Visit note: online household brand, entry-level floor robot

The customer sells only through web shops. They want a round, cordless robot vacuum and mop for hard floors: it sweeps, sucks up dust and hair, and wipes with a dry cloth. Their buyers own small flats, want one button and will not install an app. A random path is fine. Rugs may be treated as obstacles.

What they ask for:
- 60,000 a year. It is a cheap product, and price settles most arguments.
- No higher than 76 mm, to get under sofas, and no more than 320 mm across.
- No more than 1.1 kg, empty.
- 1.9 hours of cleaning per charge, at 0.2 m/s or more on a half-charged battery.
- It cleans along skirting boards, reaching at least 10 mm beyond its own body.
- A dust bin of at least 350 ml, measured to the rim. Count on 0.1 kg of dust in it.
- It frees itself from walls and chair legs, and does not drive down stairs.
- No louder than 65 dB(A).
- It charges from any 5 V, 1 A phone adapter through micro-USB B, within 8 hours. Plug bodies go up to 10.6 x 8.5 mm.

Returns eat their margin. The usual causes are hair round moving parts, bent or broken parts on arrival, and owners who can't open the thing. So whatever clogs or wears must come off without tools, and the packed robot must survive a 0.8 m drop in its carton. With the bin out, no finger may reach anything that spins inside the body (IEC 60335-2-2). The battery needs UN 38.3 papers for parcel post.

The maker is a general small-appliance works. It has a tool room, plastics and rubber presses, stamping, die casting, turning, wire and spring work, thermoforming, die cutting, printing and board assembly. Motors, cells and connectors come from the usual catalogue suppliers.

---

## What the floor asks of the drive

I size for 0.98 kg plus 0.1 kg of dust, 10.6 N. With a driven front 90 mm ahead of the centre and two free wheels 80 mm behind it, the front carries 10.6 x 80/170 = 5 N. Friction on hard floors I take as 0.4 to 0.8. These numbers govern the drive, the cloth and the suction mouth.

## Turning away without steering

| Choice | Taken | Loses, and why |
|---|---|---|
| Finding a free way | One driven turret that swivels by itself when blocked | Two driven wheels and a bumper: a second motor and gear train, a moving ring and its switches, for a path that may be random anyway |
| Side brushes | Two, belted to the drive | A motor for each: two more motors, leads and drivers |
| Fan | 60 mm impeller at 11,000 rpm | A 40 mm one needs 16,500 rpm for the same tip speed, against a noise limit |
| Cloth | Floating plate, 0.9 N | A fixed pad that takes 4 N drags 1.6 N at friction 0.4, and the robot would only spin its turret |

An upright shaft drives the axle through bevel gears of 20 and 12 teeth. While the way is free, the wheels roll. When the body is blocked, the same torque turns the turret to a new heading.

The tyres stand 19.2 mm either side of the swivel axis, so scrubbing them round takes up to 0.4 x 5 N x 0.0192 m = 0.038 N m on a slippery floor. Each newton of drag loads the shaft with 0.016 x 20/12 = 0.0267 N m. One tyre bears half the drag and the turning force together, 0.5 + 0.0267/0.0384 = 1.195 N per newton, and slips at 0.4 x 2.5 = 1 N. The turret therefore keeps its heading only up to 1/1.195 = 0.84 N of drag. The cloth, at 0.4 x 0.9 = 0.36 N, must stay well under that, and the scraper must not touch the floor.

## Drive, from motor to tyre

A brushed motor of size 180 lies flat in a gearbox above the turret. A worm (1:28), a spur pair (12:36) and the bevels give 50.4:1.

- **Speed:** 7,300/50.4 = 145 rpm on 32 mm wheels, or 0.24 m/s at 3.7 V.
- **Torque needed:** scrub of 0.04 to 0.08 N m plus about 0.01 for the brushes, so 0.05 to 0.09 N m at the shaft.
- **Torque given:** 0.0035 N m/A x (0.6 - 0.1) A x 84 x 0.4 = 0.059 N m rated, and 0.106 N m at the 1 A limit.

The grippiest floor thus needs the peak. The controller switches off after two seconds at the limit.

The turret's 8 mm journal turns in the gearbox base, and a 20 mm thrust collar carries the front. At 0.84 N of drag the tipping moment is 0.84 x 27.4 = 23 N mm, against 5 x 10 = 50 N mm from the weight, so the turret stays flat on its collar. At friction 0.8 the drag can reach twice that before the turret swivels, which makes 46 N mm, still under 50. Every gear pair is acetal against nylon, greased.

## Reaching the skirting board

The brushes stand at x ±100, y -44 and sweep 56 mm, so they reach 109 + 56 - 145 = 20 mm past the shell diagonally ahead, and 100 + 56 - 145 = 11 mm straight to the side. Two equal gears turn them in opposite senses, and 10:20 pulleys bring them to 130 rpm. The round silicone belts slip when hair jams a brush. Each hub pulls off its square post by hand, so the brushes can also be packed separately, with their bristles straight.

A sweep of 48 mm would do diagonally, but reach only 3 mm straight to the side; 10 mm there takes 145 + 10 - 100 = 55 mm, measured as the bristles turn on the floor. They leave the hub at 12°, so the floor bends them up by only 2 mm. Friction draws them back by less than that, which costs 40 mm bristles under 0.1 mm of reach. The robot measures 312 mm over them. The scraper's wings end 1.4 mm outside the brushes' circles, the cloth's round corners 1.6 mm, and the front side sensors stand 3 mm clear.

## Air, dust and 69 mm of height

Height is tightest where the bin lies over the fan. The flat fan ends at z 43.6, its foam seal takes 2.7 mm, and the bin's cover ends at 64.6 under the lid. In front of the fan the bin drops to z 18.7, over the suction mouth.

I plan on 2 l/s, still to be measured. Through the mouth's narrowest section, about 340 mm², that makes 5.9 m/s. The fan motor gives 0.0018 N m x 1,152 rad/s = 2.1 W. The impeller's disc is 2 mm thick, because damp nylon dishes at speed; I estimate 0.55 mm in a gap of 1 mm.

The bin holds about 420 ml to its rim. A rubber flap closes the inlet when the fan stops, and a felt filter covers the outlet.

## A cloth that doesn't steal the steering

The plate floats on two posts, 1.5 mm down and 1.9 mm up. Each spring is squeezed from 13.5 to 10.9 mm at 0.11 N/mm, so the pair gives 0.6 N; the plate and cloth add about 0.3 N. Hook strips let the cloth peel off.

## Cell, sensors and leads

One protected 18650 cell of 2,600 mAh holds 3.7 x 2.6 = 9.6 Wh. At a mean 5 W it lasts 1.92 h. A linear charger gives 0.6 A: 4.3 h plus the slow finish. The charger and its micro-USB socket aren't in the model yet.

Five infrared sensors watch for drops: three round the turret and one behind each rear wheel, since the robot also backs off. The foremost looks down 39 mm ahead of the axle, which is 0.16 s at 0.24 m/s.

The long leads run over the chassis floor between posts, to keyed plugs. No wire crosses a turning joint. The cell's plugs are rated 3 A.

## Pieces at 60,000 a year

Moulds pay at this volume, so most pieces are mouldings, with draft and cored bosses.

| Pieces | Material | Process and what it asks |
|---|---|---|
| Shells, lid, button, bin and cover, fan housing and cover, mouth frame, mop plate, cell strap | ABS | Injection moulding; walls mostly 1.6 to 2 mm |
| Gearbox base and cover, worm, output, take-off and bevel gears, wheel and idler hubs, brush pulleys and posts | Acetal | Injection moulding; plain bearings moulded in |
| Turret body and cap, worm wheel, idler gear, bevel pinion, impeller | PA6 | Injection moulding; gears gated at the hub |
| Brush hubs, filter frame | PP | Injection moulding; hubs then drilled and tufted |
| Suction mouth | TPE | Injection moulding |
| Shafts, axle, pins | Steel C10C | Headed or cut from wire; collars set the heights of the worm wheel and output gear |
| Tyres | Natural rubber | Press moulding |
| Flap, gaskets, filter cloth, hook patches, mop cloth | Rubber, foam, felt, fabric | Die cutting |
| Mop springs | Stainless 304 | Coiling |
| Boards | FR4 | Etched and soldered |

Motors, cell, switch, sensors, belts, connectors and screws are bought.

## Building it and opening it

The drive is built as one unit: upright shaft, turret, worm wheel and motor, gearbox cover, then axle and turret cap. It drops over its well on four screws. Then come the rear wheels, mouth, sensors, mop plate, cell, charge board, fan, brush spindles, belts and main board. The button is held on its switch while the upper shell goes on, with six screws from below.

The owner lifts the lid at a finger notch and the bin by two finger wells. Brushes, cloth and filter come off without tools. So do the rear wheels: the catches under their pins have ramps of 45°, where square ones would have to be prised back. Each arm presses with about 3 N, so at friction 0.3 a wheel lets go at 2 x 3 x 1.3/0.7 = 11 N, pulled by the 8 mm of tyre that stand out. That is about 150 times the wheel's weight; the carton drop has to show whether it is enough.

The front wheels and the suction mouth are held by the screws of the turret cap and mouth frame. Catches alone can't replace these. With the cap off, a finger could touch the bevel gear; with the frame out, the gap under the bin's well grows from 6 to 12 mm, toward the belts. Catches that stand the drop have to be worked out together with guards, or with a switch that stops the motors.

## Check against the brief

| Target | Verdict |
|---|---|
| Height 76 mm | Met: 69 |
| Width 320 mm | Met: 290, or 312 over the bristles |
| 1.1 kg | Met: 0.98, by estimate |
| 0.2 m/s at half charge | Met: 0.24; about 0.18 near empty |
| 1.9 h | To be tested: 1.92 on paper, no reserve |
| 10 mm beyond the body | Met: 11 straight to the side, 20 diagonally ahead |
| Bin 350 ml, 0.1 kg | Met: about 420 to the rim |
| Frees itself | To be tested: 0.106 N m against up to 0.09 |
| Stairs | To be tested |
| 65 dB(A) | To be tested |
| Charging in 8 h, plug size | Time to be tested, about 5 h expected; opening met: 12.5 x 9.5 |
| No tools | Met for bin, filter, brushes, cloth and rear wheels; missed for the front wheels and the suction mouth, which stay in the body, so hair must be cut off the front wheels in place; missed too for the belts and the cell, which wear under the shell's six screws |
| Fingers | Likely missed at the fan: spokes leave gaps of about 7 mm, and the blades run only 1.6 + 1 = 2.6 mm below their top, within a fingertip's reach. The grille needs narrower gaps or more depth; then to be tested |
| Carton drop, UN 38.3 | To be tested |
| Cheap | Not costed |

What I accept for the price:
- The robot can't be steered. At a step it backs off, then starts at full current so that the body's inertia swings the turret to a chance heading. This is the least certain function. A fall downstairs could hit someone, so after three vain tries in a row the controller switches the drive off until the button is pressed. The stop before the edge has to be proven on the slipperiest floor with a full cell, when the robot is fastest.
- A brush jammed with hair eats into the thin swivel margin. With both belts slipping, at 0.006 N m on each brush, the shaft needs up to 0.077 + 2 x 0.006 x 3 x 10/20 = 0.095 N m and has 0.106.
- Only about 140 ml of the bin lies below the inlet and filter, so it wants emptying often.
- The rear wheels are unsprung and the floor clearance is 8 mm.
- It is not built to be stood on.

To the buyer: the model that follows has no hand catches for the front wheels and the suction mouth, nor hatches for the belts and the cell. That holds up its release, because you asked that whatever clogs or wears come off without tools. So do the fan's grille and the proof at the edge, for safety.

design.py (build123d, millimetres) builds the pieces and their assembly, and ends with product, the parts list, where each made piece names the folder of its shop programs. Its other words: bodies: what moves as one, the first standing still; joins: how the copies of a body hold; joints: a tree, each at 0 in the pose drawn; holds_by: the pair that keeps a setting, or hand, or load; loose: taken away before the rest moves; lifted: off the floor for this move; flexible: thin and springy; stops: copies that meet at the end of a range; couples: gears, screws, belts and cables; followers: pushed along until they touch; rolls: how it runs on the floor; springs: their two ends; cables: drawn only; order: each copy with the way it comes from, and how far; show: about six seconds of the product at work; along: threaded on before the wire is fixed; in_place: wound, tied or threaded where it sits; limbs: a latch, tab or flap that bends as part of its piece; yearly: how many are made in a year; spec: the ratings, loads, sizes and flows of such a product; turn: leaves its place by turning; drives: what moves each axis; tools: tool points with their payload. Part 1 of 3:

FILE: design.py
"""Slim round robot vacuum with dry mop: a bump-and-go turret, two belt-driven side brushes and a radial fan.

Forward is -y. Pieces that stand on an upright axis are built about that axis, with their heights taken from the floor.
"""
import math

from build123d import *


# ---- mouldings and screws
WALL, THIN, RIB = 2, 1.6, 1.2  # shells; inner mouldings; ribs
DRAFT, FINE_DRAFT = 1, 0.6  # walls; ribs, bosses and catches
BOSS_D, PILOT_D, PILOT_L, CLEAR_D = 5.5, 2.08, 8.5, 2.9  # for tapping screws 2.6
SMALL_BOSS_D, SMALL_PILOT_D, SMALL_CLEAR_D = 5, 1.75, 2.5  # for tapping screws 2.2
TIGHT, RUNNING, GEAR_PLAY = 0.08, 0.2, 0.15  # interference on knurls; play of moulded bearings, and of those that set the spur gears' centres
LEAD_IN = 0.3

# ---- body
BODY_R, HEIGHT = 145, 69
FLOOR_Z, SEAM_Z = 8, 34
FLOOR_TOP = FLOOR_Z + WALL
CROWN = 1.5  # fall of the top from its middle to the lid's edge
TOP_EDGE_R, BOTTOM_EDGE_R, LOWER_TAPER = 7, 8, 6
SEAM_BEVEL, LIP_R, LIP_H, LIP_T, LIP_PLAY = 0.3, 143.65, 2, 1, 0.35
COLUMN_R, COLUMN_ANGLES = 128, (12, 62, 118, 168, 240, 300)  # shell screws
COLUMN_Z, COLUMN_BORE, COLUMN_SOCKET = 52, 5.8, 1
WALL_RIB_ANGLES = (27, 45, 76, 104, 135, 153, 195, 212, 252, 288, 328, 345, 0)
EXHAUST_SLOTS, EXHAUST_PITCH, EXHAUST_W = 9, 6, 4.4  # at the rear, 290 mm2 in all
VENTS, VENT_PITCH, VENT_SIZE, VENT_Y = 4, 9, (4, 8), 128  # in the floor at the rear
PORT_SIZE, PORT_Z = (12.5, 9.5), 20.8  # takes the largest body of a micro-USB B plug, 10.6 x 8.5

# ---- lid and button
RECESS_R, LID_GAP, DECK_Z = 116.3, 0.5, 64
TONGUE_Y, TONGUE_R, LID_CORNER_R = -123, 33.4, 7  # the part of the top that carries the button
NOTCH_W, NOTCH_R, NOTCH_Y, NOTCH_Z = 33, 128, 110.3, 57
TAB_X, TAB_W, TAB_TIP, TAB_T, TAB_SWING = 44, 9, -111.5, 1, 8  # the roofs of the tabs' slots rise by the angle that the lid may be lifted
HOOK_ANGLES, HOOK_W, HOOK_Z, HOOK_BARB = (75, 105), 7, 53.5, 1
LUG_X, LUG_SIZE, LUG_Z, LUG_RAMP = 11, (4, 2), 61, (1.2, 2.3)  # two lugs, whose ramps draw the lid back against its keepers as it shuts
LID_RINGS = (22, 44)  # stiffen the lid and hold the bin down
BUTTON_Y, BUTTON_SIZE, BUTTON_GAP, BUTTON_TOP, BUTTON_RIM_R = -114.5, (31, 20.5), 0.25, 67.9, 0.6
BUTTON_GUIDE_Z, BUTTON_LEAD_IN, BUTTON_SOCKET, BUTTON_TRAVEL = 62.5, 0.7, 2, 1.2
BOARD_STOP_D, BOARD_STOP_Z = 4.6, 57  # two pegs end just over the board's screws, so that a load on the top can't work the switch
SYMBOL_R, SYMBOL_W, SYMBOL_OPENING, SYMBOL_BAR, SYMBOL_DEPTH = 7, 1.6, 33, (0.6, -8), 0.4
LIGHT_Y, LIGHT_D = -95.5, 3

# ---- catches
ARM_T, BARB_RAMP, BARB_LAND, BARB_NOSE = 1.2, 1.1, 0.5, 1.8  # lengths along the arm: the ramp that lets go, the crest, the lead-in

# ---- turret
TURRET_Y, WELL_D, PLATE_Z = -90, 62, 34
PLATE_TOP = PLATE_Z + WALL
WHEEL_D, WHEEL_W, WHEEL_X, TREADS = 32, 10, 19.2, 24
TYRE_T, TYRE_STRETCH, TYRE_BEAD = 3, 0.9, (0.5, 1)  # the bead that keeps a tyre on its rim: height and half width
AXLE_Z, AXLE_D, AXLE_L = WHEEL_D / 2, 3, 46
PINION_SEAT_D, AXLE_COLLAR = 3.5, (5, 1)  # the pinion passes freely over a wheel's knurl, and stops on the collar, which takes its thrust to the turret's wall
TURRET_R, TURRET_W, TURRET_WALL, TURRET_TOP, CAP_Z = 23.5, 27.4, 1.8, 27.4, 6.6
TURRET_SCREWS, CAP_SEAT = ((0, -16.5), (0, 16.5)), 13
JOURNAL_D, JOURNAL_TOP, COLLAR_D = 8, 37.2, 20  # the thrust collar is so wide that the robot's weight keeps the turret upright
BEVEL_MODULE, BEVEL_TEETH, PINION_TEETH, BEVEL_SHIFT = 1, 20, 12, 0.25
BEVEL_NOSE, BEVEL_FACE, BEVEL_BACK, BEVEL_HUB = 3.6, 5.4, 8.2, 9.4  # along its axis from the cones' apex
PINION_NOSE, PINION_TOE, PINION_BACK, PINION_HUB = 1.5, 7, 10.4, 10.7

# ---- gearbox: worm 1:28, spur 12:36, bevel 20:12, in all 50.4:1 to the wheels
MODULE, BACKLASH, SPUR_SHIFT = 0.5, 0.06, 0.35
WORM_D, WORM_TURNS, WORM_START, WORM_BACKLASH, WORM_WHEEL_W = 5, 7, 2, 0.02, 3
WORM_WHEEL_TEETH, SPUR_PINION_TEETH, OUTPUT_TEETH, TAKE_OFF_TEETH = 28, 12, 36, 26
SPUR_CENTRES = MODULE * (SPUR_PINION_TEETH + OUTPUT_TEETH) / 2
TAKE_OFF_X = MODULE * TAKE_OFF_TEETH / 2
TAKE_OFF_Y = math.sqrt(SPUR_CENTRES**2 - TAKE_OFF_X**2)
WORM_WHEEL_AT, IDLER_GEAR_AT = (-TAKE_OFF_X, TAKE_OFF_Y), (TAKE_OFF_X, TAKE_OFF_Y)  # from the turret's axis
MOTOR_D, MOTOR_FLATS, MOTOR_L, MOTOR_CAP, MOTOR_BOSS, MOTOR_SHAFT, MOTOR_SHAFT_L = 20.1, 15.1, 32, 5, (6.1, 1.6), 2, 9  # size 180
MOTOR_TAB_SPAN, MOTOR_TAB_L = 13.2, 3
MOTOR_VENTS, MOTOR_VENT_PITCH, MOTOR_VENT_SIZE = 4, 6, (3, 14)
MOTOR_X, MOTOR_Y, MOTOR_Z = -15.5, TAKE_OFF_Y + (MODULE * WORM_WHEEL_TEETH + WORM_D) / 2, PLATE_TOP + MOTOR_FLATS / 2
GEAR_Z, GEAR_W, GEAR_ROOF = PLATE_TOP + 0.1, 3.6, 47.2
WORM_WHEEL_Z = (MOTOR_Z - WORM_WHEEL_W / 2, MOTOR_Z + WORM_WHEEL_W / 2)
SOCKET_TOP = JOURNAL_TOP + RUNNING + THIN  # the roof of the turret's socket is the upright shaft's lower bearing
GEARBOX_TOP = GEAR_ROOF + 1.8
GEARBOX_SIZE, GEARBOX_AT, GEARBOX_CORNER = (36, 48.6), (0, 7.1), 7
GEARBOX_SCREWS = ((-10.5, -10), (10.5, -10), (10.5, 23.5))
GEARBOX_MOUNTS = ((-36, -14), (36, -14), (33, 20), (-38.6, 2))
GEARBOX_EAR, GEARBOX_RIB_Z = 9.4, 43
SHAFT_COLLAR = (0.9, 0.8)  # how far a collar stands out, and its thickness: each gear is pressed up to a collar or to the floor of its bore
UPRIGHT_D, UPRIGHT_Z = 3, (AXLE_Z + BEVEL_NOSE + RIB, 47.6)
OUTPUT_WEB, OUTPUT_TOP, OUTPUT_HUB = SOCKET_TOP + 0.1 + SHAFT_COLLAR[1], 41.4, 44.2
GATE_ROOM = 0.8  # over the output gear's hub, for the vestige of its gate; the bevel gear's hub takes the shaft's thrust on the turret's roof
SHAFT_D, SHAFT_Z = 2.5, (33.9, 55.2)
TAKE_OFF_Z, PIN_Z, PIN_HEAD = GEARBOX_TOP + 0.1, (43.2, 56.6), (5, 1)

# ---- side brushes
BRUSH_X, BRUSH_Y, BRUSH_R = 100, -44, 56
TUFT_ANGLES, BRISTLES, TUFT_SPREAD, BRISTLE_D = (-15, 15, 105, 135, 225, 255), 11, 39, (0.6, 0.3)
TUFT_D, TUFT_DEPTH, TUFT_Z, TUFT_DIP = 2.4, 4, 7, 12
TUFT_BEND = 3  # the floor bends the bristles up by this angle, 2 mm at their tips; drawn straight from the hub
BRUSH_TURNS = (218, -3)
HUB_D, HUB_Z, POST_SQUARE, POST_Z = 32, (3, 13.3), 5, (7.5, 12.2, 17.7)
POST_COLLAR_D, POST_NECK_D, HUB_CATCH_R, HUB_CATCH_W, HUB_CATCH_L, HUB_RAMP = 12.5, 10, 6.5, 7, 9.2, 0.6  # two catches in the hub snap over the post's collar
RECESS_D, RECESS_Z, TOWER_Z = 50, 18, 52.3
SPINDLE_D, SPINDLE_FLATS, SPINDLE_END = (7, 8.4), 5, 13.8  # lower and upper journal
LAND, LAND_TAPER = 3, 0.035  # length and draft of a journal
BELT_D, BELT_Z, SMALL_PULLEY_D, LARGE_PULLEY_D, PULLEY_W = 1.5, 54.4, 10, 20, 4
BELT_RUN = (BRUSH_X - TAKE_OFF_X, BRUSH_Y - TURRET_Y - TAKE_OFF_Y)

# ---- idlers
IDLER_X, IDLER_Y, IDLER_D, IDLER_W, IDLER_TREADS = 80, 80, 28, 12, 20
IDLER_PIN_D, IDLER_PIN_L, POCKET_SIZE, POCKET_Z = 2.5, 31, (15, 32), 29.5
PIN_CATCH_X, PIN_CATCH_W, PIN_CATCH_L, PIN_CATCH_Z = 13.7, 3, 12.3, 25.7  # an arm hangs beside each end of a pin
PIN_BARB, PIN_BARB_RAMP, PIN_BARB_NOSE = 1.6, 1.6, 3  # its barb reaches past the pin's centre, and lets go when the wheel is pulled by hand

# ---- suction mouth
SLOT_Y, SLOT_SIZE, SLOT_R, MOUTH_T, MOUTH_Z = -25, (52, 7), 3, 1.5, 3  # the fan's 2 l/s rise through it at 5.6 m/s
SCRAPER_Y, SCRAPER_Z, SCRAPER_SWEEP = -17.2, 1, 32  # it runs clear of the floor; its wings are swept forward to the brushes' circles, and lead the dirt to the slot
MOUTH_FLANGE, FRAME_SIZE, FRAME_Y = (110, 23), (114.5, 40.5), -26
FRAME_Z, FRAME_SCREWS = (14.5, 16), ((-40, -41), (40, -41), (0, -11))
GASKET_T, GASKET_W, GASKET_SET = 4, 5, 2.7  # soft urethane foam, 4 kPa: free thickness as drawn, width, thickness when squeezed

# ---- mop: the cloth lies under a plate that floats on two posts, and presses on the floor with 0.9 N
CLOTH_Y, CLOTH_SIZE, CLOTH_R, CLOTH_T = 34, (176, 56), 22, 3  # the round corners keep clear of the brushes
PATCH_Y, PATCH_SIZE, PATCH_T = 17, (144, 20), 1.5  # hook tape, as thick as it is with the loops engaged
MOP_Z = CLOTH_T + PATCH_T
MOP_TOP = MOP_Z + THIN
MOP_X, MOP_GUIDE_Z, MOP_PLAY, MOP_DROP = 57, (17, 23), 0.5, 1.5
SPRING_D, SPRING_WIRE, SPRING_COILS, SPRING_FREE = 7.2, 0.45, 10, 13.5  # 0.11 N/mm, 0.3 N as fitted
SPRING_L = MOP_GUIDE_Z[0] - MOP_TOP

# ---- fan
FAN_Y, FAN_TURN, FAN_Z, FAN_ROOF = 45, 15.5, 30, 42  # turned so that its duct ends in the middle of the rear
FAN_FLOOR, FAN_TOP = FAN_Z + THIN, FAN_ROOF + THIN
VOLUTE_R, VOLUTE_STEP, DUCT_X, DUCT_END = 36, 3, 10, 142.2
FLARE_Y, FLARE = 45, 12  # from here the duct widens toward the exhaust
FAN_SCREWS = ((-42, -3), (40, -23.5), (48, 26), (-24, 31.2))
INLET_D, INLET_SPOKES = 34, 8
IMPELLER_D, IMPELLER_Z, BLADES = 60, (32.6, 41), 9
IMPELLER_DISC = 2  # so thick that the blades don't dish it onto the housing at speed
FAN_MOTOR_D, FAN_MOTOR_L, FAN_MOTOR_Z, FAN_MOTOR_SCREWS, FAN_SHAFT_D, FAN_SHAFT_L = 24, 14, 28, ((-8, 0), (8, 0)), 2, 10

# ---- dust bin, 420 ml
BIN_SIZE, BIN_Y, BIN_R, BIN_STEP_Y, BIN_RIM = (144, 140), 22, 26, -1, 63
BIN_FLOOR, BIN_SHELF = FRAME_Z[1] + GASKET_SET, FAN_TOP + GASKET_SET
BIN_GAP, WELL_BOTTOM, CHIMNEY_Z = 0.8, 22, 48  # the inlet opens above the dust, level with the shelf
EAR_Y, EAR_L, EAR_W, CLIP_L, CLIP_W, CLICK_W = 26, 24, 6.5, 9, 3.2, 6
GRIP_X, GRIP_Y, GRIP_SIZE, GRIP_DEPTH = 12.5, 2.5, (17, 22), 12  # wells in the cover for a finger and thumb, with a bar between them
KEY_AT, KEY_SIZE = (30, 89.6), (1.6, 3.2)  # a rib in the bin lets the cover on one way round only
FLAP_PEGS, FLAP_PEG_D, FLAP_SIZE, FLAP_Y, FLAP_T = [(x, -12.6) for x in (-24, 0, 24)], 3, (58, 23), -19.5, 0.5
FLAP_HEAD = (4.4, 1)
FLAP_HINGE_Y, FLAP_WINDOW, FLAP_WINDOW_X = -18, (16, 3.5), 12  # two windows leave three soft straps as its hinge
FILTER_SIZE, FILTER_R, FILTER_SEAT, FILTER_T, FILTER_CLOTH_T = (96, 56), 8, 53, 1.6, 1
FILTER_PANE, FILTER_PITCH, FILTER_LIP, FILTER_TAB = (26, 44), 28, 3, (16, 8)
FILTER_CATCH_X, FILTER_CATCH_W, FILTER_RAMP = FILTER_PITCH - FILTER_PANE[0] / 2, 6, 0.7  # two catches hold it in the bin's outlet while the bin is emptied
FILTER_POSTS = [(x, FAN_Y + y) for x in (-36, 36) for y in (-25, 25)]

# ---- electrics
CELL_D, CELL_L, CELL_AT, CELL_Z = 18.4, 69, (-45.3, 88.5), 19.7  # an 18650 with its protection; beside the duct, so that it lifts straight out
STRAP_X, STRAP_W, STRAP_SPAN, SADDLES = 7.5, 11, 29, (-28, 31)  # along the cell from its middle
SENSOR_R, SENSOR_SIZE = 129, (5.8, 10.2, 7)  # TCRT5000
SENSOR_ANGLES = {"right": 234, "middle": 270, "left": 306, "right rear": 125, "left rear": 55}  # three round the turret, and one behind each idler
SENSOR_CATCH_L = SENSOR_SIZE[2] + 0.2
BOARD_T, BOARD_Z, BOARD_SIZE, BOARD_Y = 1.6, 53, (82, 39), -110.5
BOARD_SCREWS = ((-21, -4), (21, -4), (22, 13), (-22, 13))  # from the board's middle
SWITCH_H, SWITCH_STEM, SWITCH_PINS, LED_PITCH, LED_Z = 7.3, 2.4, (6.5, 4.5), 2.54, 60.8
CHARGER_X, CHARGER_Z, CHARGER_SIZE, CHARGER_SCREWS = -124.5, 18, (31, 32), ((-8, -11.5), (-8, 11.5))
PH, XH = (2, 1.35, 6.25, 4.8, 0.75), (2.5, 2.3, 9.2, 6.1, 0.95)  # JST side entry: pitch, back and mouth from the pins, height, holes
CONNECTORS, PLUG_PROUD = {"Two-way": (2, *PH), "Three-way": (3, *PH), "Power": (3, *XH)}, 2
MAIN_SOCKETS = {"drive": (-35, 15, 180, "Two-way"), "power": (-32, 5.7, 180, "Power"), "right rear": (-35, -4.6, 180, "Three-way"), "right": (-35, -14, 180, "Three-way"),
                "fan": (35, 15, 0, "Two-way"), "left rear": (35, 5.5, 0, "Three-way"), "left": (35, -4.6, 0, "Three-way"), "middle": (35, -14, 0, "Three-way")}  # x, y, heading, kind
CHARGER_SOCKETS = {"cell": (6.3, 8.5, 0, "Power"), "power": (6.3, -8.5, 0, "Power")}
SIGNAL_D, WIRE_D, POWER_D = 0.9, 1.3, 1.6  # 28, 24 and 22 AWG
SIGNAL_Z, WIRE_Z = 11.5, 15
WIRE_GUIDES = ((-65.5, -35), (65.5, -35), (-72, 24), (72, 24))  # pairs of posts between which the leads run

SUB, CUT_TO = Mode.SUBTRACT, Mode.INTERSECT
UP = (Align.CENTER, Align.CENTER, Align.MIN)


# ---------------------------------------------------------------- features that recur

def tan(degrees):
    return math.tan(math.radians(degrees))


def polar(r, degrees):
    return r * math.cos(math.radians(degrees)), r * math.sin(math.radians(degrees))


def rounded(size, r=0, at=(0, 0), grow=0):
    """A rectangle with round corners, larger all round by grow."""
    with BuildSketch() as outline, Locations(at):
        if r:
            RectangleRounded(size[0] + 2 * grow, size[1] + 2 * grow, r + grow)
        else:
            Rectangle(size[0] + 2 * grow, size[1] + 2 * grow)
    return outline.sketch


def drawn(outline, z0, z1, draft=DRAFT):
    """An outline at height z0, extruded up or down to z1 and narrowing by its draft."""
    face, way = outline.face(), (0, 0, abs(z1 - z0))
    face = face if face.normal_at().Z > 0 else -face
    prism = Solid.extrude_taper(face, way, draft) if draft else Solid.extrude(face, way)
    return (prism if z1 > z0 else prism.mirror(Plane.XY)).moved(Pos(0, 0, z0))


def block(size, z0, z1, at=(0, 0), r=0, grow=0, draft=DRAFT):
    return drawn(rounded(size, r, at, grow), z0, z1, draft)


def peg(d, z0, z1, at=(0, 0), draft=0):
    """A boss or a hole of diameter d at z0, which narrows toward z1 by its draft."""
    base, length = Plane((*at, z0), z_dir=(0, 0, z1 - z0)), abs(z1 - z0)
    return Solid.make_cone(d / 2, d / 2 - length * tan(draft), length, base) if draft else Solid.make_cylinder(d / 2, length, base)


def oval(size, z0, z1, grow=0, draft=DRAFT):
    less = abs(z1 - z0) * tan(draft)
    return Solid.make_loft([Wire([Edge.make_ellipse(size[0] / 2 + g, size[1] / 2 + g, Plane.XY.offset(z))]) for g, z in ((grow, z0), (grow - less, z1))], ruled=True)


def turned(*points):
    """A solid of revolution about z through points (r, z)."""
    return Solid.revolve(Face(Wire.make_polygon([(r, 0, z) for r, z in points])), 360, Axis.Z)


def bore(d, mouth, end, at=(0, 0), draft=0):
    """A hole with a lead-in at its mouth."""
    way = math.copysign(LEAD_IN, end - mouth)
    return turned((0, mouth), (d / 2 + LEAD_IN, mouth), (d / 2, mouth + way), (d / 2 - abs(end - mouth) * tan(draft), end), (0, end)).moved(Pos(*at))


def screw_boss(root, top, floor=None):
    """A boss that rises or hangs from a wall, cored down to it or to a floor of its own."""
    return peg(BOSS_D, top, root, draft=-FINE_DRAFT).cut(bore(PILOT_D, top, floor or root, draft=FINE_DRAFT))


def post_core(top):
    """Cores a tall post on the floor from below."""
    return peg(3.4, FLOOR_Z, top - PILOT_L - WALL, draft=DRAFT)


def rib(a, b, z0, z1):
    """A rib that stands between two places."""
    run = Vector(b) - Vector(a)
    return block((run.length, RIB + 0.3), z0, z1, (run.length / 2, 0), draft=FINE_DRAFT).moved(Pos(*a) * Rot(0, 0, math.degrees(math.atan2(run.Y, run.X))))


def catch(length, width, barb, thick=ARM_T, ramp=BARB_RAMP, nose=BARB_NOSE):
    """A snap arm that rises from z = 0. Its barb points to +x and begins at z = length: with a ramp a pull frees it, with none it stays."""
    lean, land = tan(FINE_DRAFT), length + ramp + BARB_LAND
    crest, tip = length * lean + barb, land + nose
    side = [(-thick, 0), (0, 0), (length * lean, length), (crest, length + ramp), (crest, land), (length * lean - 0.2, tip), (tip * lean - thick, tip)]
    arm = Solid.extrude(Face(Wire.make_polygon([(x, -width, z) for x, z in side])), (0, 2 * width, 0))
    return (arm & block((8, width), 0, tip + 1, draft=FINE_DRAFT)).solid()


def hanging(x, y, z, heading):
    """The place of a catch that hangs from height z, with its barb toward heading."""
    return Pos(x, y, z) * Rot(0, 0, heading) * Rot(180, 0, 0)


def tooth_flank(teeth, module, shift, addendum=1.0):
    """Radius and half angle of an involute tooth of 20 degrees: at its root, and at three places up its flank."""
    pitch, involute = module * teeth / 2, lambda a: math.tan(a) - a
    base = pitch * math.cos(math.radians(20))
    root, tip = pitch - module * (1.25 - shift), pitch + module * (addendum + shift)
    half = (module * (math.pi / 2 + 2 * shift * tan(20)) - BACKLASH * module / MODULE) / 2 / pitch + involute(math.radians(20))
    start = max(base, root + 0.25 * module)
    flank = [(r, half - involute(math.acos(base / r))) for r in (start, (start + tip) / 2, tip)]
    return [(root, flank[0][1] + 0.04 * module / root), *flank]


def toothed(teeth, flank):
    """The outline of a gear, with a tooth on +x."""
    edges = []
    for k in range(teeth):
        at = lambda r, a, step=0: (r * math.cos(2 * math.pi * (k + step) / teeth + a), r * math.sin(2 * math.pi * (k + step) / teeth + a))
        rising, falling = [at(r, -a) for r, a in flank], [at(r, a) for r, a in flank]
        edges += [Edge.make_line(*rising[:2]), Edge.make_three_point_arc(*rising[1:]), Edge.make_line(rising[3], falling[3]),
                  Edge.make_three_point_arc(*falling[:0:-1]), Edge.make_line(falling[1], falling[0]), Edge.make_line(falling[0], at(flank[0][0], -flank[0][1], 1))]
    return Wire(edges)


def spur(teeth, z0, z1, shift=0):
    return drawn(Face(toothed(teeth, tooth_flank(teeth, MODULE, shift))), z0, z1, 0)


def bevel_cone(teeth, mate, shift, z0, z1):
    """Straight bevel teeth between two planes; their apex is the origin."""
    angle, reach = math.atan2(teeth, mate), BEVEL_MODULE * math.hypot(teeth, mate) / 2
    virtual = teeth / math.cos(angle)  # the spur gear that the back cone unrolls to
    flank = [(math.tan(angle + math.atan((r - BEVEL_MODULE * virtual / 2) / reach)), a / math.cos(angle)) for r, a in tooth_flank(virtual, BEVEL_MODULE, shift, 0.9)]
    return Solid.make_loft([toothed(teeth, [(z * r, a) for r, a in flank]).moved(Pos(0, 0, z)) for z in (z0, z1)], ruled=True)


def mesh_angle(teeth, angle, toward, mate):
    """How a gear of mate teeth stands that lies toward a given heading from one that stands at angle."""
    return toward + 180 + 180 / mate - (angle - toward) * teeth / mate


def pulley_rim(d):
    """A solid pulley for the round belt; d is measured at the cord's middle."""
    r, flange, groove = d / 2, d / 2 + 0.8, BELT_D / 2 + 0.03
    with BuildSketch(Plane.XZ) as section:
        with Locations((flange / 2, BELT_Z)):
            Rectangle(flange, PULLEY_W)
        with Locations((r + 0.03, BELT_Z)):
            Circle(groove, mode=SUB)
            Polygon((0, -groove), (2, -groove - 0.3), (2, groove + 0.3), (0, groove), align=None, mode=SUB)
    return Solid.revolve(section.sketch_local.face().moved(Plane.XZ.location), 360, Axis.Z)


def pin_profile(d, z0, z1, steps=()):
    """Points (r, z) of a pin with chamfered ends; steps are those of its collars and seats."""
    return [(0, z0), (d / 2 - LEAD_IN, z0), (d / 2, z0 + LEAD_IN), *steps, (d / 2, z1 - LEAD_IN), (d / 2 - LEAD_IN, z1), (0, z1)]


def collar(d, z):
    """Points (r, z) of a collar on a pin, from height z up."""
    out, thick = SHAFT_COLLAR
    return [(d / 2, z), (d / 2 + out, z), (d / 2 + out, z + thick), (d / 2, z + thick)]


def steel_pin(profile):
    with BuildPart() as pin:
        with BuildSketch(Plane.XZ):
            Polygon(*profile, align=None)
        revolve()
    return pin.part


# ---------------------------------------------------------------- places

TURRET = Pos(0, TURRET_Y)
FAN = Pos(0, FAN_Y) * Rot(0, 0, FAN_TURN)
BRUSHES = [Pos(-BRUSH_X, BRUSH_Y), Pos(BRUSH_X, BRUSH_Y)]
IDLERS = [Pos(-IDLER_X, IDLER_Y), Pos(IDLER_X, IDLER_Y)]
PIN_ENDS = [at * Rot(0, 0, turn) for at in IDLERS for turn in (0, 180)]
PIN_CATCH = hanging(PIN_CATCH_X, IDLER_PIN_D / 2 + 0.15, PIN_CATCH_Z, -90)
SENSORS = [Rot(0, 0, a) * Pos(SENSOR_R, 0) for a in SENSOR_ANGLES.values()]
MOP_POSTS = [(side * MOP_X, CLOTH_Y) for side in (-1, 1)]
COLUMNS = [Rot(0, 0, a) * Pos(COLUMN_R, 0) for a in COLUMN_ANGLES]
CELL = Pos(*CELL_AT) * Rot(0, 0, 90)
STRAP_SCREWS = [(STRAP_X, side * STRAP_SPAN / 2) for side in (-1, 1)]
BOARD_POSTS = [(x, BOARD_Y - TURRET_Y + y) for x, y in BOARD_SCREWS]  # from the turret's axis
EAR_X = BIN_SIZE[0] / 2 + EAR_W
HOOKS = [hanging(*polar(RECESS_R - LID_GAP, a), DECK_Z, a) for a in HOOK_ANGLES]
CLIPS = [hanging(side * (EAR_X - 3.9), EAR_Y + end * EAR_L / 2, BIN_RIM, end * 90) for side in (-1, 1) for end in (-1, 1)]
CLICKS = [hanging(side * EAR_X, EAR_Y, BIN_RIM, 90 - side * 90) for side in (-1, 1)]
FILTER_CATCHES = [hanging(side * FILTER_CATCH_X, 0, 0, 90 - side * 90) for side in (-1, 1)]
GEARBOX_RIBS = [(BOARD_POSTS[a], BOARD_POSTS[b]) for a, b in ((0, 1), (1, 2), (3, 0))]  # a lattice from mount to mount round the gearbox cover
GEARBOX_RIBS += [(BOARD_POSTS[a], GEARBOX_MOUNTS[b]) for a, b in ((0, 0), (3, 0), (3, 3), (1, 1), (2, 1), (2, 2))]
GEARBOX_RIBS += [(GEARBOX_MOUNTS[a], GEARBOX_MOUNTS[b]) for a, b in ((0, 3), (1, 2))]

# ---- profiles of the headed shafts
UPRIGHT_PROFILE = pin_profile(UPRIGHT_D, *UPRIGHT_Z, collar(UPRIGHT_D, OUTPUT_WEB - SHAFT_COLLAR[1]))
SHAFT_PROFILE = pin_profile(SHAFT_D, *SHAFT_Z, collar(SHAFT_D, WORM_WHEEL_Z[1]))
AXLE_PROFILE = pin_profile(AXLE_D, -AXLE_L / 2, AXLE_L / 2, [
    (AXLE_D / 2, PINION_NOSE + 0.1), (PINION_SEAT_D / 2, PINION_NOSE + 0.7), (PINION_SEAT_D / 2, PINION_HUB),
    (AXLE_COLLAR[0] / 2, PINION_HUB), (AXLE_COLLAR[0] / 2, PINION_HUB + AXLE_COLLAR[1]), (AXLE_D / 2, PINION_HUB + AXLE_COLLAR[1])])
IDLER_PIN_PROFILE = pin_profile(IDLER_PIN_D, -IDLER_PIN_L / 2, IDLER_PIN_L / 2)


# ---------------------------------------------------------------- shells, lid and button

def lower_skin(inset=0):
    """The solid within the lower shell's outer face, or within a face that lies inset inside it."""
    top, bottom = SEAM_Z - SEAM_BEVEL, FLOOR_Z + inset
    r = BODY_R - inset
    with BuildSketch() as section:
        Polygon((0, bottom), (r - (top - bottom) * tan(LOWER_TAPER), bottom), (r, top), (r, top + 5), (0, top + 5), align=None)
        fillet(section.vertices().group_by(Axis.Y)[0].sort_by(Axis.X)[-1], BOTTOM_EDGE_R - inset)
    return Solid.revolve(section.sketch.face().moved(Plane.XZ.location), 360, Axis.Z)


def upper_skin(inset=0):
    """The same for the upper shell: a crowned top, a round edge and a drafted wall."""
    bottom, r = SEAM_Z + SEAM_BEVEL, BODY_R - inset
    crown = lambda x: (x, HEIGHT - inset - CROWN * (x / RECESS_R) ** 2)
    corner = crown(r - (HEIGHT - CROWN - bottom) * tan(DRAFT))
    with BuildSketch() as section:
        with BuildLine():
            TangentArc(crown(0), corner, tangent=(1, 0))
            Polyline(corner, (r, bottom), (r, bottom - 5), (0, bottom - 5), crown(0))
        make_face()
        fillet(section.vertices().sort_by_distance(corner)[0], TOP_EDGE_R - inset)
    return Solid.revolve(section.sketch.face().moved(Plane.XZ.location), 360, Axis.Z)


def crown_ball(inset=0):
    """The sphere on which the crowned top lies."""
    r = RECESS_R**2 / (2 * CROWN)
    return Solid.make_sphere(r - inset, Plane((0, 0, HEIGHT - r), x_dir=(0, 0, -1), z_dir=(1, 0, 0)))


def recess_outline(grow=0):
    with BuildSketch() as outline:
        add(Circle(RECESS_R + grow, mode=Mode.PRIVATE).rotate(Axis.Z, -90))
        with Locations((0, TONGUE_Y)):
            Circle(TONGUE_R - grow, mode=SUB)
        fillet(outline.vertices().filter_by_position(Axis.Y, -BODY_R, TURRET_Y - 10), LID_CORNER_R + grow)
    return outline.sketch


def notch_outline(grow=0):
    with BuildSketch() as outline:
        Circle(NOTCH_R + grow)
        with Locations((0, NOTCH_R)):
            Rectangle(NOTCH_W + 2 * grow, 2 * (NOTCH_R - NOTCH_Y + grow), mode=CUT_TO)
        fillet(outline.vertices(), 1 + grow)
    return outline.sketch


def bin_deep_outline(grow=0):
    """The front of the bin, which reaches down to the suction mouth."""
    with BuildSketch() as outline:
        add(rounded(BIN_SIZE, BIN_R, (0, BIN_Y), grow))
        with Locations((0, BIN_STEP_Y + grow)):
            Rectangle(BODY_R * 2, BODY_R, align=(Align.CENTER, Align.MIN), mode=SUB)
        fillet(outline.vertices().group_by(Axis.Y)[-1], 6 + grow)
    return outline.sketch


def bin_body(grow, top, shelf, bottom):
    """The stepped shape of the bin, or of the well round it; grow is measured at the bin's rim."""
    at = lambda z: grow - (BIN_RIM - z) * tan(DRAFT)
    return [block(BIN_SIZE, top, shelf, (0, BIN_Y), BIN_R, at(top)), drawn(bin_deep_outline(at(shelf)), shelf, bottom)]


def well_bays(grow, top, bottom):
    """Room beside the bin for its clips."""
    return [block((2 * EAR_X + 1, EAR_L + 6), top, bottom, (0, EAR_Y), 1, grow)]


def click_windows():
    return [block((5, CLICK_W + 2), BIN_SHELF - WALL - 1, BIN_RIM - CLIP_L - 0.2, (side * (EAR_X + 1), EAR_Y)) for side in (-1, 1)]


def tab_slots():
    """Each holds a tab down by its tip; from there its roof rises toward the lid."""
    roof = Plane((0, TAB_TIP, DECK_Z + TAB_T + RUNNING), z_dir=(0, -tan(TAB_SWING), 1))
    return [block((TAB_W + 1.2, 11), DECK_Z - WALL - 1, HEIGHT, (side * TAB_X, TAB_TIP + 4)).split(roof, Keep.BOTTOM) for side in (-1, 1)]


def button_lead_in():
    """At the lower edge of the button's guide."""
    return oval(BUTTON_SIZE, BUTTON_GUIDE_Z, BUTTON_GUIDE_Z + BUTTON_LEAD_IN + 0.1, BUTTON_GAP + BUTTON_LEAD_IN, 45).moved(Pos(0, BUTTON_Y))


def scraper_outline(thick):
    """Straight behind the slot, with a wing to each brush."""
    root, tip = SLOT_SIZE[0] / 2, BRUSH_X - BRUSH_R
    ahead = SCRAPER_Y - (tip - root) * tan(SCRAPER_SWEEP)
    with BuildSketch() as outline:
        with BuildLine():
            FilletPolyline((-tip, ahead), (-root, SCRAPER_Y), (root, SCRAPER_Y), (tip, ahead), radius=8)
            offset(amount=thick / 2)
        make_face()
    return outline.sketch


def exhaust_slots():
    return [block((EXHAUST_W, 10), SEAM_Z - 1, FAN_ROOF, ((k - (EXHAUST_SLOTS - 1) / 2) * EXHAUST_PITCH, BODY_R - 1), draft=2) for k in range(EXHAUST_SLOTS)]


def idler_pocket(grow):
    with BuildPart() as pocket:
        add(block(POCKET_SIZE, FLOOR_Z, POCKET_Z + grow, grow=grow))
        fillet(pocket.edges().group_by(Axis.Z)[-1].filter_by(Axis.X), 13 + grow)
    return pocket.part


def pin_seat():
    """The slot in a pocket's side walls; the idler's pin bears on its round end."""
    z, half = IDLER_D / 2 - 0.03, IDLER_PIN_D / 2 + 0.03
    with BuildPart() as seat:
        with BuildSketch(Plane.YZ):
            Polygon((-half - 0.3, FLOOR_Z), (half + 0.3, FLOOR_Z), (half, z), (-half, z), align=None)
            with Locations((0, z)):
                Circle(half)
        extrude(amount=POCKET_SIZE[0] / 2 + WALL + 0.5, both=True)
    return seat.part


def pin_window(top=FLOOR_TOP):
    """In the floor under one end of an idler's pin and its catch."""
    start, end = POCKET_SIZE[0] / 2 + WALL, IDLER_PIN_L / 2 + 0.3
    return block((end - start, 7.8), FLOOR_Z, top, ((start + end) / 2, 1.9), draft=FINE_DRAFT)


def sensor_window(top=FLOOR_TOP):
    return block((4, SENSOR_SIZE[1] + 0.4 + 2 * WALL * tan(FINE_DRAFT)), FLOOR_Z, top, draft=FINE_DRAFT)


def charge_port(depth=8):
    with BuildPart() as port:
        with BuildSketch(Plane.YZ.offset(-BODY_R + 5)), Locations((0, PORT_Z)):
            RectangleRounded(*PORT_SIZE, 1.5)
        extrude(amount=-depth)
    return port.part


def make_lower_shell():
    with BuildPart() as shell:
        add(lower_skin())
        rim, top = SEAM_Z - SEAM_BEVEL, SEAM_Z + LIP_H
        add(lower_skin(WALL) & peg(2 * (LIP_R - LIP_T + 0.1), top + 5, FLOOR_Z, draft=DRAFT), mode=SUB)
        add(turned((BODY_R, rim), (BODY_R - SEAM_BEVEL, SEAM_Z), (LIP_R, SEAM_Z), (LIP_R - 0.02, top - 0.6), (LIP_R - LEAD_IN, top),
                   (BODY_R - 5, top), (BODY_R - 5, HEIGHT), (BODY_R + 1, HEIGHT), (BODY_R + 1, rim)), mode=SUB)
        add(block((EXHAUST_SLOTS * EXHAUST_PITCH + 1, 10), SEAM_Z + LIP_H, SEAM_Z, (0, BODY_R - 2)), mode=SUB)

        # ribs on the wall, and those that tie the screw columns to it
        ribs = [block((10, RIB + 0.4), FLOOR_Z, SEAM_Z - 1, (BODY_R - 1, 0), draft=FINE_DRAFT).rotate(Axis.Z, a) for a in WALL_RIB_ANGLES]
        ribs += [block((20, RIB + 0.4), FLOOR_Z, SEAM_Z - 1, (COLUMN_R + 12, 0), draft=FINE_DRAFT).rotate(Axis.Z, a) for a in COLUMN_ANGLES]
        add(Compound(ribs) & lower_skin(WALL / 2))
        add([rib((x, TURRET_Y + y), column.position, FLOOR_TOP, SEAM_Z - 8) for (x, y), column in zip(GEARBOX_MOUNTS, COLUMNS[-2:])])  # carry the turret's load to the shell
        with Locations(*COLUMNS):
            add(peg(COLUMN_BORE + 2 * THIN, COLUMN_Z + COLUMN_SOCKET, FLOOR_TOP, draft=-FINE_DRAFT))
            add([peg(COLUMN_BORE, COLUMN_Z - WALL, FLOOR_Z, draft=-FINE_DRAFT), peg(CLEAR_D, COLUMN_Z - WALL, COLUMN_Z)], mode=SUB)
            add(bore(BOSS_D + 0.5, COLUMN_Z + COLUMN_SOCKET, COLUMN_Z), mode=SUB)  # the socket that locates the upper shell's boss

        # turret well, and the posts of the gearbox with their ties
        with Locations(TURRET):
            add(peg(WELL_D + 2 * WALL, PLATE_Z, FLOOR_TOP, draft=-DRAFT))
            tie = block((4.6, RIB + 0.2), FLOOR_TOP, PLATE_Z - 3, (-4.2, 0), draft=FINE_DRAFT)
            add([tie.moved(Pos(x, y) * Rot(0, 0, math.degrees(math.atan2(y, x)))) for x, y in GEARBOX_MOUNTS])
            add(peg(WELL_D, PLATE_Z, FLOOR_Z, draft=-DRAFT), mode=SUB)
            with Locations(*GEARBOX_MOUNTS):
                add(screw_boss(FLOOR_TOP, PLATE_Z, PLATE_Z - PILOT_L))
                add(post_core(PLATE_Z), mode=SUB)

        # brush recesses, with a tower whose two ends are the spindle's bearings
        lower, upper = ((d + RUNNING) / 2 for d in SPINDLE_D)
        with Locations(*BRUSHES):
            add([peg(RECESS_D + 2 * WALL, FLOOR_TOP, RECESS_Z + WALL, draft=3), peg(2 * (upper + THIN), TOWER_Z, RECESS_Z + WALL, draft=-FINE_DRAFT)])
            bearings = turned((0, RECESS_Z), (lower - LAND_TAPER, RECESS_Z), (lower, RECESS_Z + LAND), (upper - 0.35, RECESS_Z + LAND + 1),
                              (upper - LAND_TAPER, TOWER_Z - LAND), (upper, TOWER_Z - LEAD_IN), (upper + LEAD_IN, TOWER_Z), (0, TOWER_Z))
            add([peg(RECESS_D, FLOOR_Z, RECESS_Z, draft=3), bearings], mode=SUB)

        # idler pockets
        with Locations(*IDLERS):
            add(idler_pocket(WALL))
        with Locations(*PIN_ENDS):  # a catch on a bracket, and a stop for the pin's end
            middle = (PIN_CATCH_X + PIN_CATCH_W / 2 - 3.7, PIN_CATCH.position.Y + WALL / 2)
            add(block((7.4, WALL), FLOOR_TOP, PIN_CATCH_Z + 2 * WALL, middle, grow=(PIN_CATCH_Z - FLOOR_TOP) * tan(FINE_DRAFT), draft=FINE_DRAFT))
            add(pin_window(PIN_CATCH_Z), mode=SUB)
            add([catch(PIN_CATCH_L, PIN_CATCH_W, PIN_BARB, THIN, PIN_BARB_RAMP, PIN_BARB_NOSE).moved(PIN_CATCH),
                 block((RIB + 0.2, 3), FLOOR_TOP, IDLER_D / 2 + 2, (IDLER_PIN_L / 2 + 1.05, -0.4), draft=FINE_DRAFT)])
        with Locations(*IDLERS):
            add([idler_pocket(0), pin_seat()], mode=SUB)

        # suction mouth
        add(block(SLOT_SIZE, FLOOR_Z, FLOOR_TOP, (0, SLOT_Y), SLOT_R, grow=MOUTH_T + 0.2, draft=0), mode=SUB)
        add(drawn(scraper_outline(MOUTH_T + 0.5), FLOOR_Z, FLOOR_TOP, 0), mode=SUB)
        with Locations(*FRAME_SCREWS):
            add(peg(SMALL_BOSS_D, FRAME_Z[0], FLOOR_TOP, draft=-FINE_DRAFT))
            add(bore(SMALL_PILOT_D, FRAME_Z[0], FLOOR_Z + 1), mode=SUB)

        # towers of the mop: a pocket for the spring, and over it the guide of the plate's post
        (seat, top), pocket, guide = MOP_GUIDE_Z, SPRING_D + 1, BOSS_D + MOP_PLAY
        with Locations(*MOP_POSTS):
            add([peg(pocket + 2 * THIN, seat + THIN, FLOOR_TOP, draft=-DRAFT), peg(guide + 2 * THIN, top, seat + THIN, draft=-FINE_DRAFT)])
            add([peg(pocket, seat, FLOOR_Z, draft=-DRAFT), peg(guide, top, seat, draft=-FINE_DRAFT)], mode=SUB)

        # posts of the fan
        with Locations(FAN), Locations(*FAN_SCREWS):
            add(screw_boss(FLOOR_TOP, FAN_Z, FAN_Z - PILOT_L))
            add(post_core(FAN_Z), mode=SUB)

        # cell cradle: three saddles, two end stops and the strap's posts
        with Locations(CELL):
            saddles = [block((RIB + 0.2, CELL_D + 3), FLOOR_TOP, CELL_Z - 3, (x, 0), draft=FINE_DRAFT) for x in (STRAP_X, *SADDLES)]
            add(Compound(saddles).cut(Solid.make_cylinder(CELL_D / 2, CELL_L, Plane((-CELL_L / 2, 0, CELL_Z), z_dir=(1, 0, 0)))))
            add([block((THIN, 12), FLOOR_TOP, CELL_Z - 3, (side * (CELL_L + THIN + 0.5) / 2, 0), draft=FINE_DRAFT) for side in (-1, 1)])
            with Locations(*STRAP_SCREWS):
                add(screw_boss(FLOOR_TOP, CELL_Z))

        # vents
        with Locations((0, VENT_Y)), GridLocations(VENT_PITCH, 0, VENTS, 1):
            add(block(VENT_SIZE, FLOOR_Z, FLOOR_TOP, r=1, draft=0), mode=SUB)

        # charge board and its port
        with Locations((CHARGER_X, 0)):
            add(block((RIB + 0.2, 5), FLOOR_TOP, CHARGER_Z, (CHARGER_SIZE[0] / 2 - 1.5, 0), draft=FINE_DRAFT))
            with Locations(*CHARGER_SCREWS):
                add(screw_boss(FLOOR_TOP, CHARGER_Z))
        add(charge_port(), mode=SUB)

        # each drop sensor looks through a window, between two fences and two catches
        with Locations(*SENSORS):
            add(sensor_window(), mode=SUB)
            add([block((RIB, 9), FLOOR_TOP, FLOOR_TOP + 3, (side * (SENSOR_SIZE[0] + RIB + 0.2) / 2, 0)) for side in (-1, 1)])
            arm = catch(SENSOR_CATCH_L, 3.6, 0.7, 1.1, ramp=0)
            add([arm.moved(Pos(0, side * (SENSOR_SIZE[1] / 2 + 0.2), FLOOR_TOP) * Rot(0, 0, -side * 90)) for side in (-1, 1)])

        with Locations(*WIRE_GUIDES), GridLocations(9, 0, 2, 1):
            add(block((RIB + 0.2, 5), FLOOR_TOP, WIRE_Z + 3, draft=FINE_DRAFT))
    return shell.part


def make_upper_shell():
    with BuildPart() as shell:
        add(upper_skin())
        add(upper_skin(WALL), mode=SUB)
        rim, rebate = SEAM_Z + SEAM_BEVEL, LIP_R + LIP_PLAY
        add(turned((BODY_R, rim), (BODY_R - SEAM_BEVEL, SEAM_Z), (rebate, SEAM_Z), (rebate - 0.03, SEAM_Z + LIP_H + 0.2),
                   (BODY_R - 5, SEAM_Z + LIP_H + 0.2), (BODY_R - 5, 0), (BODY_R + 1, 0), (BODY_R + 1, rim)), mode=SUB)
        add(exhaust_slots(), mode=SUB)

        # all that hangs from the top: the lid's recess, finger notch, button guide, screw bosses and board stops
        under = [drawn(recess_outline(WALL), HEIGHT, DECK_Z - WALL), drawn(notch_outline(WALL), HEIGHT, NOTCH_Z - WALL),
                 oval(BUTTON_SIZE, HEIGHT, BUTTON_GUIDE_Z, BUTTON_GAP + THIN).moved(Pos(0, BUTTON_Y))]
        under += [screw_boss(HEIGHT, COLUMN_Z).moved(at) for at in COLUMNS]
        under += [peg(BOARD_STOP_D, BOARD_STOP_Z, HEIGHT, (x, BOARD_Y + y), -FINE_DRAFT).cut(peg(BOARD_STOP_D - 2 * RIB, BOARD_STOP_Z, HEIGHT, (x, BOARD_Y + y), FINE_DRAFT))
                  for x, y in BOARD_SCREWS[:2]]
        under += [block((RIB + 0.1, 14), HEIGHT, COLUMN_Z + 4, (0, 9), draft=FINE_DRAFT).moved(at * Rot(0, 0, -90)) for at in COLUMNS]
        within = upper_skin(WALL - 0.2)
        add([piece & within for piece in under])
        add(oval(BUTTON_SIZE, HEIGHT, BUTTON_GUIDE_Z, BUTTON_GAP + 0.07, FINE_DRAFT).moved(Pos(0, BUTTON_Y)), mode=SUB)
        fillet(shell.edges(Select.LAST).filter_by_position(Axis.Z, HEIGHT - WALL, HEIGHT), BUTTON_RIM_R)
        add([drawn(recess_outline(0.1), HEIGHT + 1, DECK_Z), drawn(notch_outline(), HEIGHT + 1, NOTCH_Z), peg(LIGHT_D, HEIGHT, DECK_Z, (0, LIGHT_Y))], mode=SUB)
        add([*tab_slots(), button_lead_in()], mode=SUB)
        for a in HOOK_ANGLES:  # a slot for each of the lid's hooks, and the keeper that it catches under
            add(block((THIN, HOOK_W + 1), DECK_Z - WALL, HOOK_Z - 0.25, (RECESS_R - 0.2 + THIN / 2, 0), draft=FINE_DRAFT).rotate(Axis.Z, a))
            add(block((4, HOOK_W + 1.5), DECK_Z, DECK_Z - WALL, (RECESS_R - 2.2, 0), draft=0).rotate(Axis.Z, a), mode=SUB)

        # the bin's well: a shelf over the fan, and an open shaft over the suction mouth
        add(bin_body(BIN_GAP + WALL, DECK_Z, BIN_SHELF - WALL, WELL_BOTTOM) + well_bays(WALL, DECK_Z, BIN_SHELF - WALL))
        add(bin_body(BIN_GAP, DECK_Z, BIN_SHELF, WELL_BOTTOM) + well_bays(0, DECK_Z, BIN_SHELF), mode=SUB)
        add([peg(INLET_D + 2 * GASKET_W + 4, BIN_SHELF, BIN_SHELF - WALL, (0, FAN_Y)), *click_windows()], mode=SUB)
    return shell.part


def make_lid():
    with BuildPart() as lid:
        add(drawn(recess_outline(-LID_GAP), DECK_Z, HEIGHT + 1))
        add(crown_ball(), mode=CUT_TO)
        fillet(lid.faces().filter_by(GeomType.SPHERE)[0].edges(), 0.5)
        hollow = drawn(recess_outline(-LID_GAP - THIN), DECK_Z, HEIGHT) & crown_ball(WALL)
        rings = [turned((r - 0.5, BIN_RIM + THIN), (r + 0.5, BIN_RIM + THIN), (r + 0.6, HEIGHT), (r - 0.6, HEIGHT)).moved(Pos(0, BIN_Y)) for r in LID_RINGS]
        add(hollow.cut(*rings), mode=SUB)
        add([block((TAB_W, 12), DECK_Z, DECK_Z + TAB_T, (side * TAB_X, TAB_TIP + 6), 1).cut(drawn(recess_outline(-LID_GAP - 1), DECK_Z, HEIGHT, 0)) for side in (-1, 1)])
        with Locations(*HOOKS):
            add(catch(DECK_Z - HOOK_Z, HOOK_W, HOOK_BARB))
        lugs = [block(LUG_SIZE, HEIGHT, LUG_Z, (side * LUG_X, NOTCH_Y + LUG_SIZE[1] / 2 + 0.1), draft=1.5) for side in (-1, 1)]
        ramp = Plane((0, NOTCH_Y + LUG_RAMP[0], LUG_Z), z_dir=(0, LUG_RAMP[1], LUG_RAMP[0] - 0.25))
        add([lug.split(ramp) & crown_ball(WALL - 0.2) for lug in lugs])
    return lid.part

def make_button():
    flange, switch = BUTTON_GUIDE_Z - 0.05, BOARD_Z + BOARD_T + SWITCH_H
    with BuildPart() as button:
        add(oval(BUTTON_SIZE, flange, BUTTON_TOP, draft=FINE_DRAFT))
        fillet(button.edges().group_by(Axis.Z)[-1], 0.7)
        add(oval(BUTTON_SIZE, flange - RIB, flange, 1.5, 0))
        add(oval(BUTTON_SIZE, flange - RIB, BUTTON_TOP - WALL, -1.4), mode=SUB)
        stem, mouth = (SWITCH_STEM, SWITCH_STEM), switch - BUTTON_SOCKET  # a socket over the switch's square stem holds and clocks it until the shell is on
        add(block(stem, mouth, BUTTON_TOP - WALL, r=0.2, grow=1.1, draft=-FINE_DRAFT))
        add([block(stem, mouth, switch, grow=0.1, draft=FINE_DRAFT), peg(2.1, switch, BUTTON_TOP - WALL, draft=FINE_DRAFT)], mode=SUB)
        chamfer(button.faces().sort_by(Axis.Z)[0].inner_wires()[0].edges(), LEAD_IN)
        with BuildSketch(Plane.XY.offset(BUTTON_TOP)):  # the power symbol
            SlotArc(Edge.make_three_point_arc(polar(SYMBOL_R, SYMBOL_OPENING - 90), (0, SYMBOL_R), polar(SYMBOL_R, 270 - SYMBOL_OPENING)), SYMBOL_W)
            with Locations((0, sum(SYMBOL_BAR) / 2)):
                SlotCenterToCenter(SYMBOL_BAR[0] - SYMBOL_BAR[1], SYMBOL_W, rotation=90)
        extrude(amount=-SYMBOL_DEPTH, mode=SUB)
    return button.part


# ---------------------------------------------------------------- gearbox

def motor_room(grow=0):
    """The plan of the motor's seat: size and middle."""
    return (MOTOR_L + 0.5 + 2 * grow, MOTOR_D + 0.5 + 2 * grow), (MOTOR_X - MOTOR_L / 2, MOTOR_Y)


def terminal_window():
    return block((8, MOTOR_TAB_SPAN + 3), PLATE_TOP, MOTOR_Z + 4, (MOTOR_X - MOTOR_L, MOTOR_Y))


def make_gearbox_base():
    with BuildPart() as base:
        with BuildSketch(Plane.XY.offset(PLATE_Z)):
            Circle(WELL_D / 2 + WALL + 1)
            size, at = motor_room(THIN + 1)
            add([rounded(size, 2, at), rounded(GEARBOX_SIZE, GEARBOX_CORNER, GEARBOX_AT, 1)])
            for a, b in GEARBOX_RIBS:
                SlotCenterPoint((Vector(a) + Vector(b)) / 2, b, GEARBOX_EAR)
        extrude(amount=WALL)
        spigot = WELL_D / 2 - 0.15  # locates it in the well
        add(turned((spigot, PLATE_Z), (spigot, PLATE_Z - 1), (spigot - LEAD_IN, PLATE_Z - 1.5), (spigot - 1.25, PLATE_Z - 1.5), (spigot - 1.35, PLATE_Z)))

        # the turret's socket and thrust collar, tied by ribs, and the lower bearings of the two shafts
        socket_d, sleeve = JOURNAL_D + RUNNING + 2 * THIN, TURRET_TOP + LEAD_IN
        add(peg(COLLAR_D, TURRET_TOP, PLATE_Z, draft=-DRAFT).cut(peg(COLLAR_D - 2 * THIN, TURRET_TOP, PLATE_Z, draft=DRAFT)))
        add([peg(socket_d, sleeve, PLATE_Z, draft=-FINE_DRAFT), peg(socket_d, PLATE_TOP, SOCKET_TOP, draft=DRAFT), peg(BOSS_D, PLATE_Z, SHAFT_Z[0] - 1.3, WORM_WHEEL_AT, DRAFT)])
        add([rib(polar(COLLAR_D / 2 - 0.8, a), polar(COLLAR_D / 2 - 0.8, a + 180), PLATE_Z, sleeve + 1) for a in (30, 90, 150)])
        add([bore(JOURNAL_D + RUNNING, sleeve, JOURNAL_TOP + RUNNING, draft=FINE_DRAFT), bore(UPRIGHT_D + GEAR_PLAY, SOCKET_TOP, JOURNAL_TOP),
             bore(SHAFT_D + GEAR_PLAY, PLATE_TOP, SHAFT_Z[0] - 0.1, WORM_WHEEL_AT)], mode=SUB)

        # a fence that locates the cover, and the saddle for the motor's boss
        size, at = motor_room(0.3)
        fence = block(GEARBOX_SIZE, PLATE_TOP, PLATE_TOP + 1.5, GEARBOX_AT, GEARBOX_CORNER, -THIN - 0.1, 0)
        within = block(GEARBOX_SIZE, PLATE_TOP, PLATE_TOP + 1.5, GEARBOX_AT, GEARBOX_CORNER, -THIN - 0.1 - RIB, 0)
        add(fence.cut(within, block(size, PLATE_TOP, GEAR_ROOF, at, grow=0.5, draft=0)))
        saddle = block((1.4, 10), PLATE_TOP, MOTOR_Z - 0.8, (MOTOR_X + 0.75, MOTOR_Y), draft=FINE_DRAFT)
        add(saddle.cut(Solid.make_cylinder(MOTOR_BOSS[0] / 2 + 0.05, 4, Plane((MOTOR_X - 1, MOTOR_Y, MOTOR_Z), z_dir=(1, 0, 0)))))

        with Locations(*GEARBOX_SCREWS):
            add(screw_boss(PLATE_TOP, GEAR_ROOF))
        add([rib(a, b, PLATE_TOP, GEARBOX_RIB_Z) for a, b in GEARBOX_RIBS])
        with Locations(*BOARD_POSTS):
            add(peg(BOSS_D, BOARD_Z, PLATE_TOP, draft=-FINE_DRAFT))
            add([bore(PILOT_D, BOARD_Z, BOARD_Z - PILOT_L, draft=FINE_DRAFT), peg(2.8, PLATE_Z, BOARD_Z - PILOT_L - WALL, draft=DRAFT)], mode=SUB)
        with Locations(*GEARBOX_MOUNTS):  # the ribs end at a cup round each screw
            add(peg(GEARBOX_EAR - 0.6, PLATE_TOP, GEARBOX_RIB_Z + 0.5, draft=FINE_DRAFT))
            add([peg(COLUMN_BORE, PLATE_TOP, GEARBOX_RIB_Z + 0.5, draft=-FINE_DRAFT), peg(CLEAR_D, PLATE_Z, PLATE_TOP)], mode=SUB)
    return base.part


def make_gearbox_cover():
    hump = PLATE_TOP + MOTOR_FLATS
    with BuildPart() as cover:
        size, at = motor_room(THIN)
        add([block(GEARBOX_SIZE, PLATE_TOP, GEARBOX_TOP, GEARBOX_AT, GEARBOX_CORNER), block(size, PLATE_TOP, hump + THIN, at, 2, draft=FINE_DRAFT)])
        size, at = motor_room()
        add([block(GEARBOX_SIZE, PLATE_TOP, GEAR_ROOF, GEARBOX_AT, GEARBOX_CORNER, -THIN), block(size, PLATE_TOP, hump, at, draft=FINE_DRAFT), terminal_window()], mode=SUB)

        with Locations(at), GridLocations(MOTOR_VENT_PITCH, 0, MOTOR_VENTS, 1):
            add(block(MOTOR_VENT_SIZE, hump, hump + THIN, r=1, draft=0), mode=SUB)

        # upper bearings of the upright shaft and the worm wheel's shaft, and the blind seat of the idler gear's pin
        upright, shaft = OUTPUT_HUB + GATE_ROOM, WORM_WHEEL_Z[1] + SHAFT_COLLAR[1] + RUNNING
        for boss, foot, hole, at, mouth, end in ((6.4, upright, UPRIGHT_D + GEAR_PLAY, (0, 0), upright, UPRIGHT_Z[1] + LEAD_IN),
                                                 (BOSS_D, shaft, SHAFT_D + GEAR_PLAY, WORM_WHEEL_AT, shaft, GEARBOX_TOP),
                                                 (6.2, PIN_Z[0] - RIB, SHAFT_D - TIGHT, IDLER_GEAR_AT, GEARBOX_TOP, PIN_Z[0])):
            add(peg(boss, foot, GEAR_ROOF, at, -DRAFT))
            add(bore(hole, mouth, end, at), mode=SUB)
        with Locations(*GEARBOX_SCREWS):
            add(peg(CLEAR_D, GEAR_ROOF, GEARBOX_TOP), mode=SUB)
    return cover.part


def make_worm():
    """One start, right hand, along z from 0."""
    lead, tip, root = math.pi * MODULE, WORM_D / 2 + MODULE, WORM_D / 2 - 1.25 * MODULE
    crest, trough = ((lead / 2 - WORM_BACKLASH - 2 * (r - WORM_D / 2) * tan(20)) / lead * 180 for r in (tip, root))  # half angles of the thread in a cross section
    flank = [(tip + (root - tip) * k / 6, crest + (trough - crest) * k / 6) for k in range(7)]
    with BuildPart() as worm:
        with BuildSketch() as section:
            with BuildLine():
                ThreePointArc(polar(tip, -crest), (tip, 0), polar(tip, crest))
                Spline(*[polar(r, a) for r, a in flank])
                ThreePointArc(polar(root, trough), (-root, 0), polar(root, -trough))
                Spline(*[polar(r, -a) for r, a in flank])
            make_face()
        turn = Solid.extrude_linear_with_rotation(section.sketch.face(), (0, 0, 0), (0, 0, lead), 360)
        add([turn.moved(Pos(0, 0, k * lead)) for k in range(WORM_TURNS)])
        add(bore(MOTOR_SHAFT - 0.06, 0, MOTOR_SHAFT_L - WORM_START), mode=SUB)
    return worm.part


def make_worm_wheel():
    """Its teeth lean by the worm's lead angle, 5.7 degrees, right hand. The pinion of the second stage is under it."""
    (bottom, top), twist = WORM_WHEEL_Z, math.degrees(WORM_WHEEL_W * (MODULE / WORM_D) / (MODULE * WORM_WHEEL_TEETH / 2))
    outline = Face(toothed(WORM_WHEEL_TEETH, tooth_flank(WORM_WHEEL_TEETH, MODULE, 0))).moved(Pos(0, 0, bottom) * Rot(0, 0, -twist / 2))
    with BuildPart() as wheel:
        add([spur(SPUR_PINION_TEETH, GEAR_Z, bottom, SPUR_SHIFT), Solid.extrude_linear_with_rotation(outline, (0, 0, bottom), (0, 0, WORM_WHEEL_W), twist)])
        add(turned((2.7, top), (2.8, bottom + THIN), (4.9, bottom + THIN), (5, top)), mode=SUB)
        add(bore(SHAFT_D - TIGHT, top, GEAR_Z), mode=SUB)
    return wheel.part


def make_output_gear():
    """Its rim hangs round the turret's socket."""
    bottom = OUTPUT_TOP - GEAR_W
    with BuildPart() as gear:
        add([spur(OUTPUT_TEETH, bottom, OUTPUT_TOP, -SPUR_SHIFT), peg(6.6, OUTPUT_TOP, OUTPUT_HUB, draft=DRAFT)])
        add([peg(13, bottom, OUTPUT_WEB, draft=DRAFT), bore(UPRIGHT_D - TIGHT, OUTPUT_WEB, OUTPUT_HUB)], mode=SUB)
    return gear.part
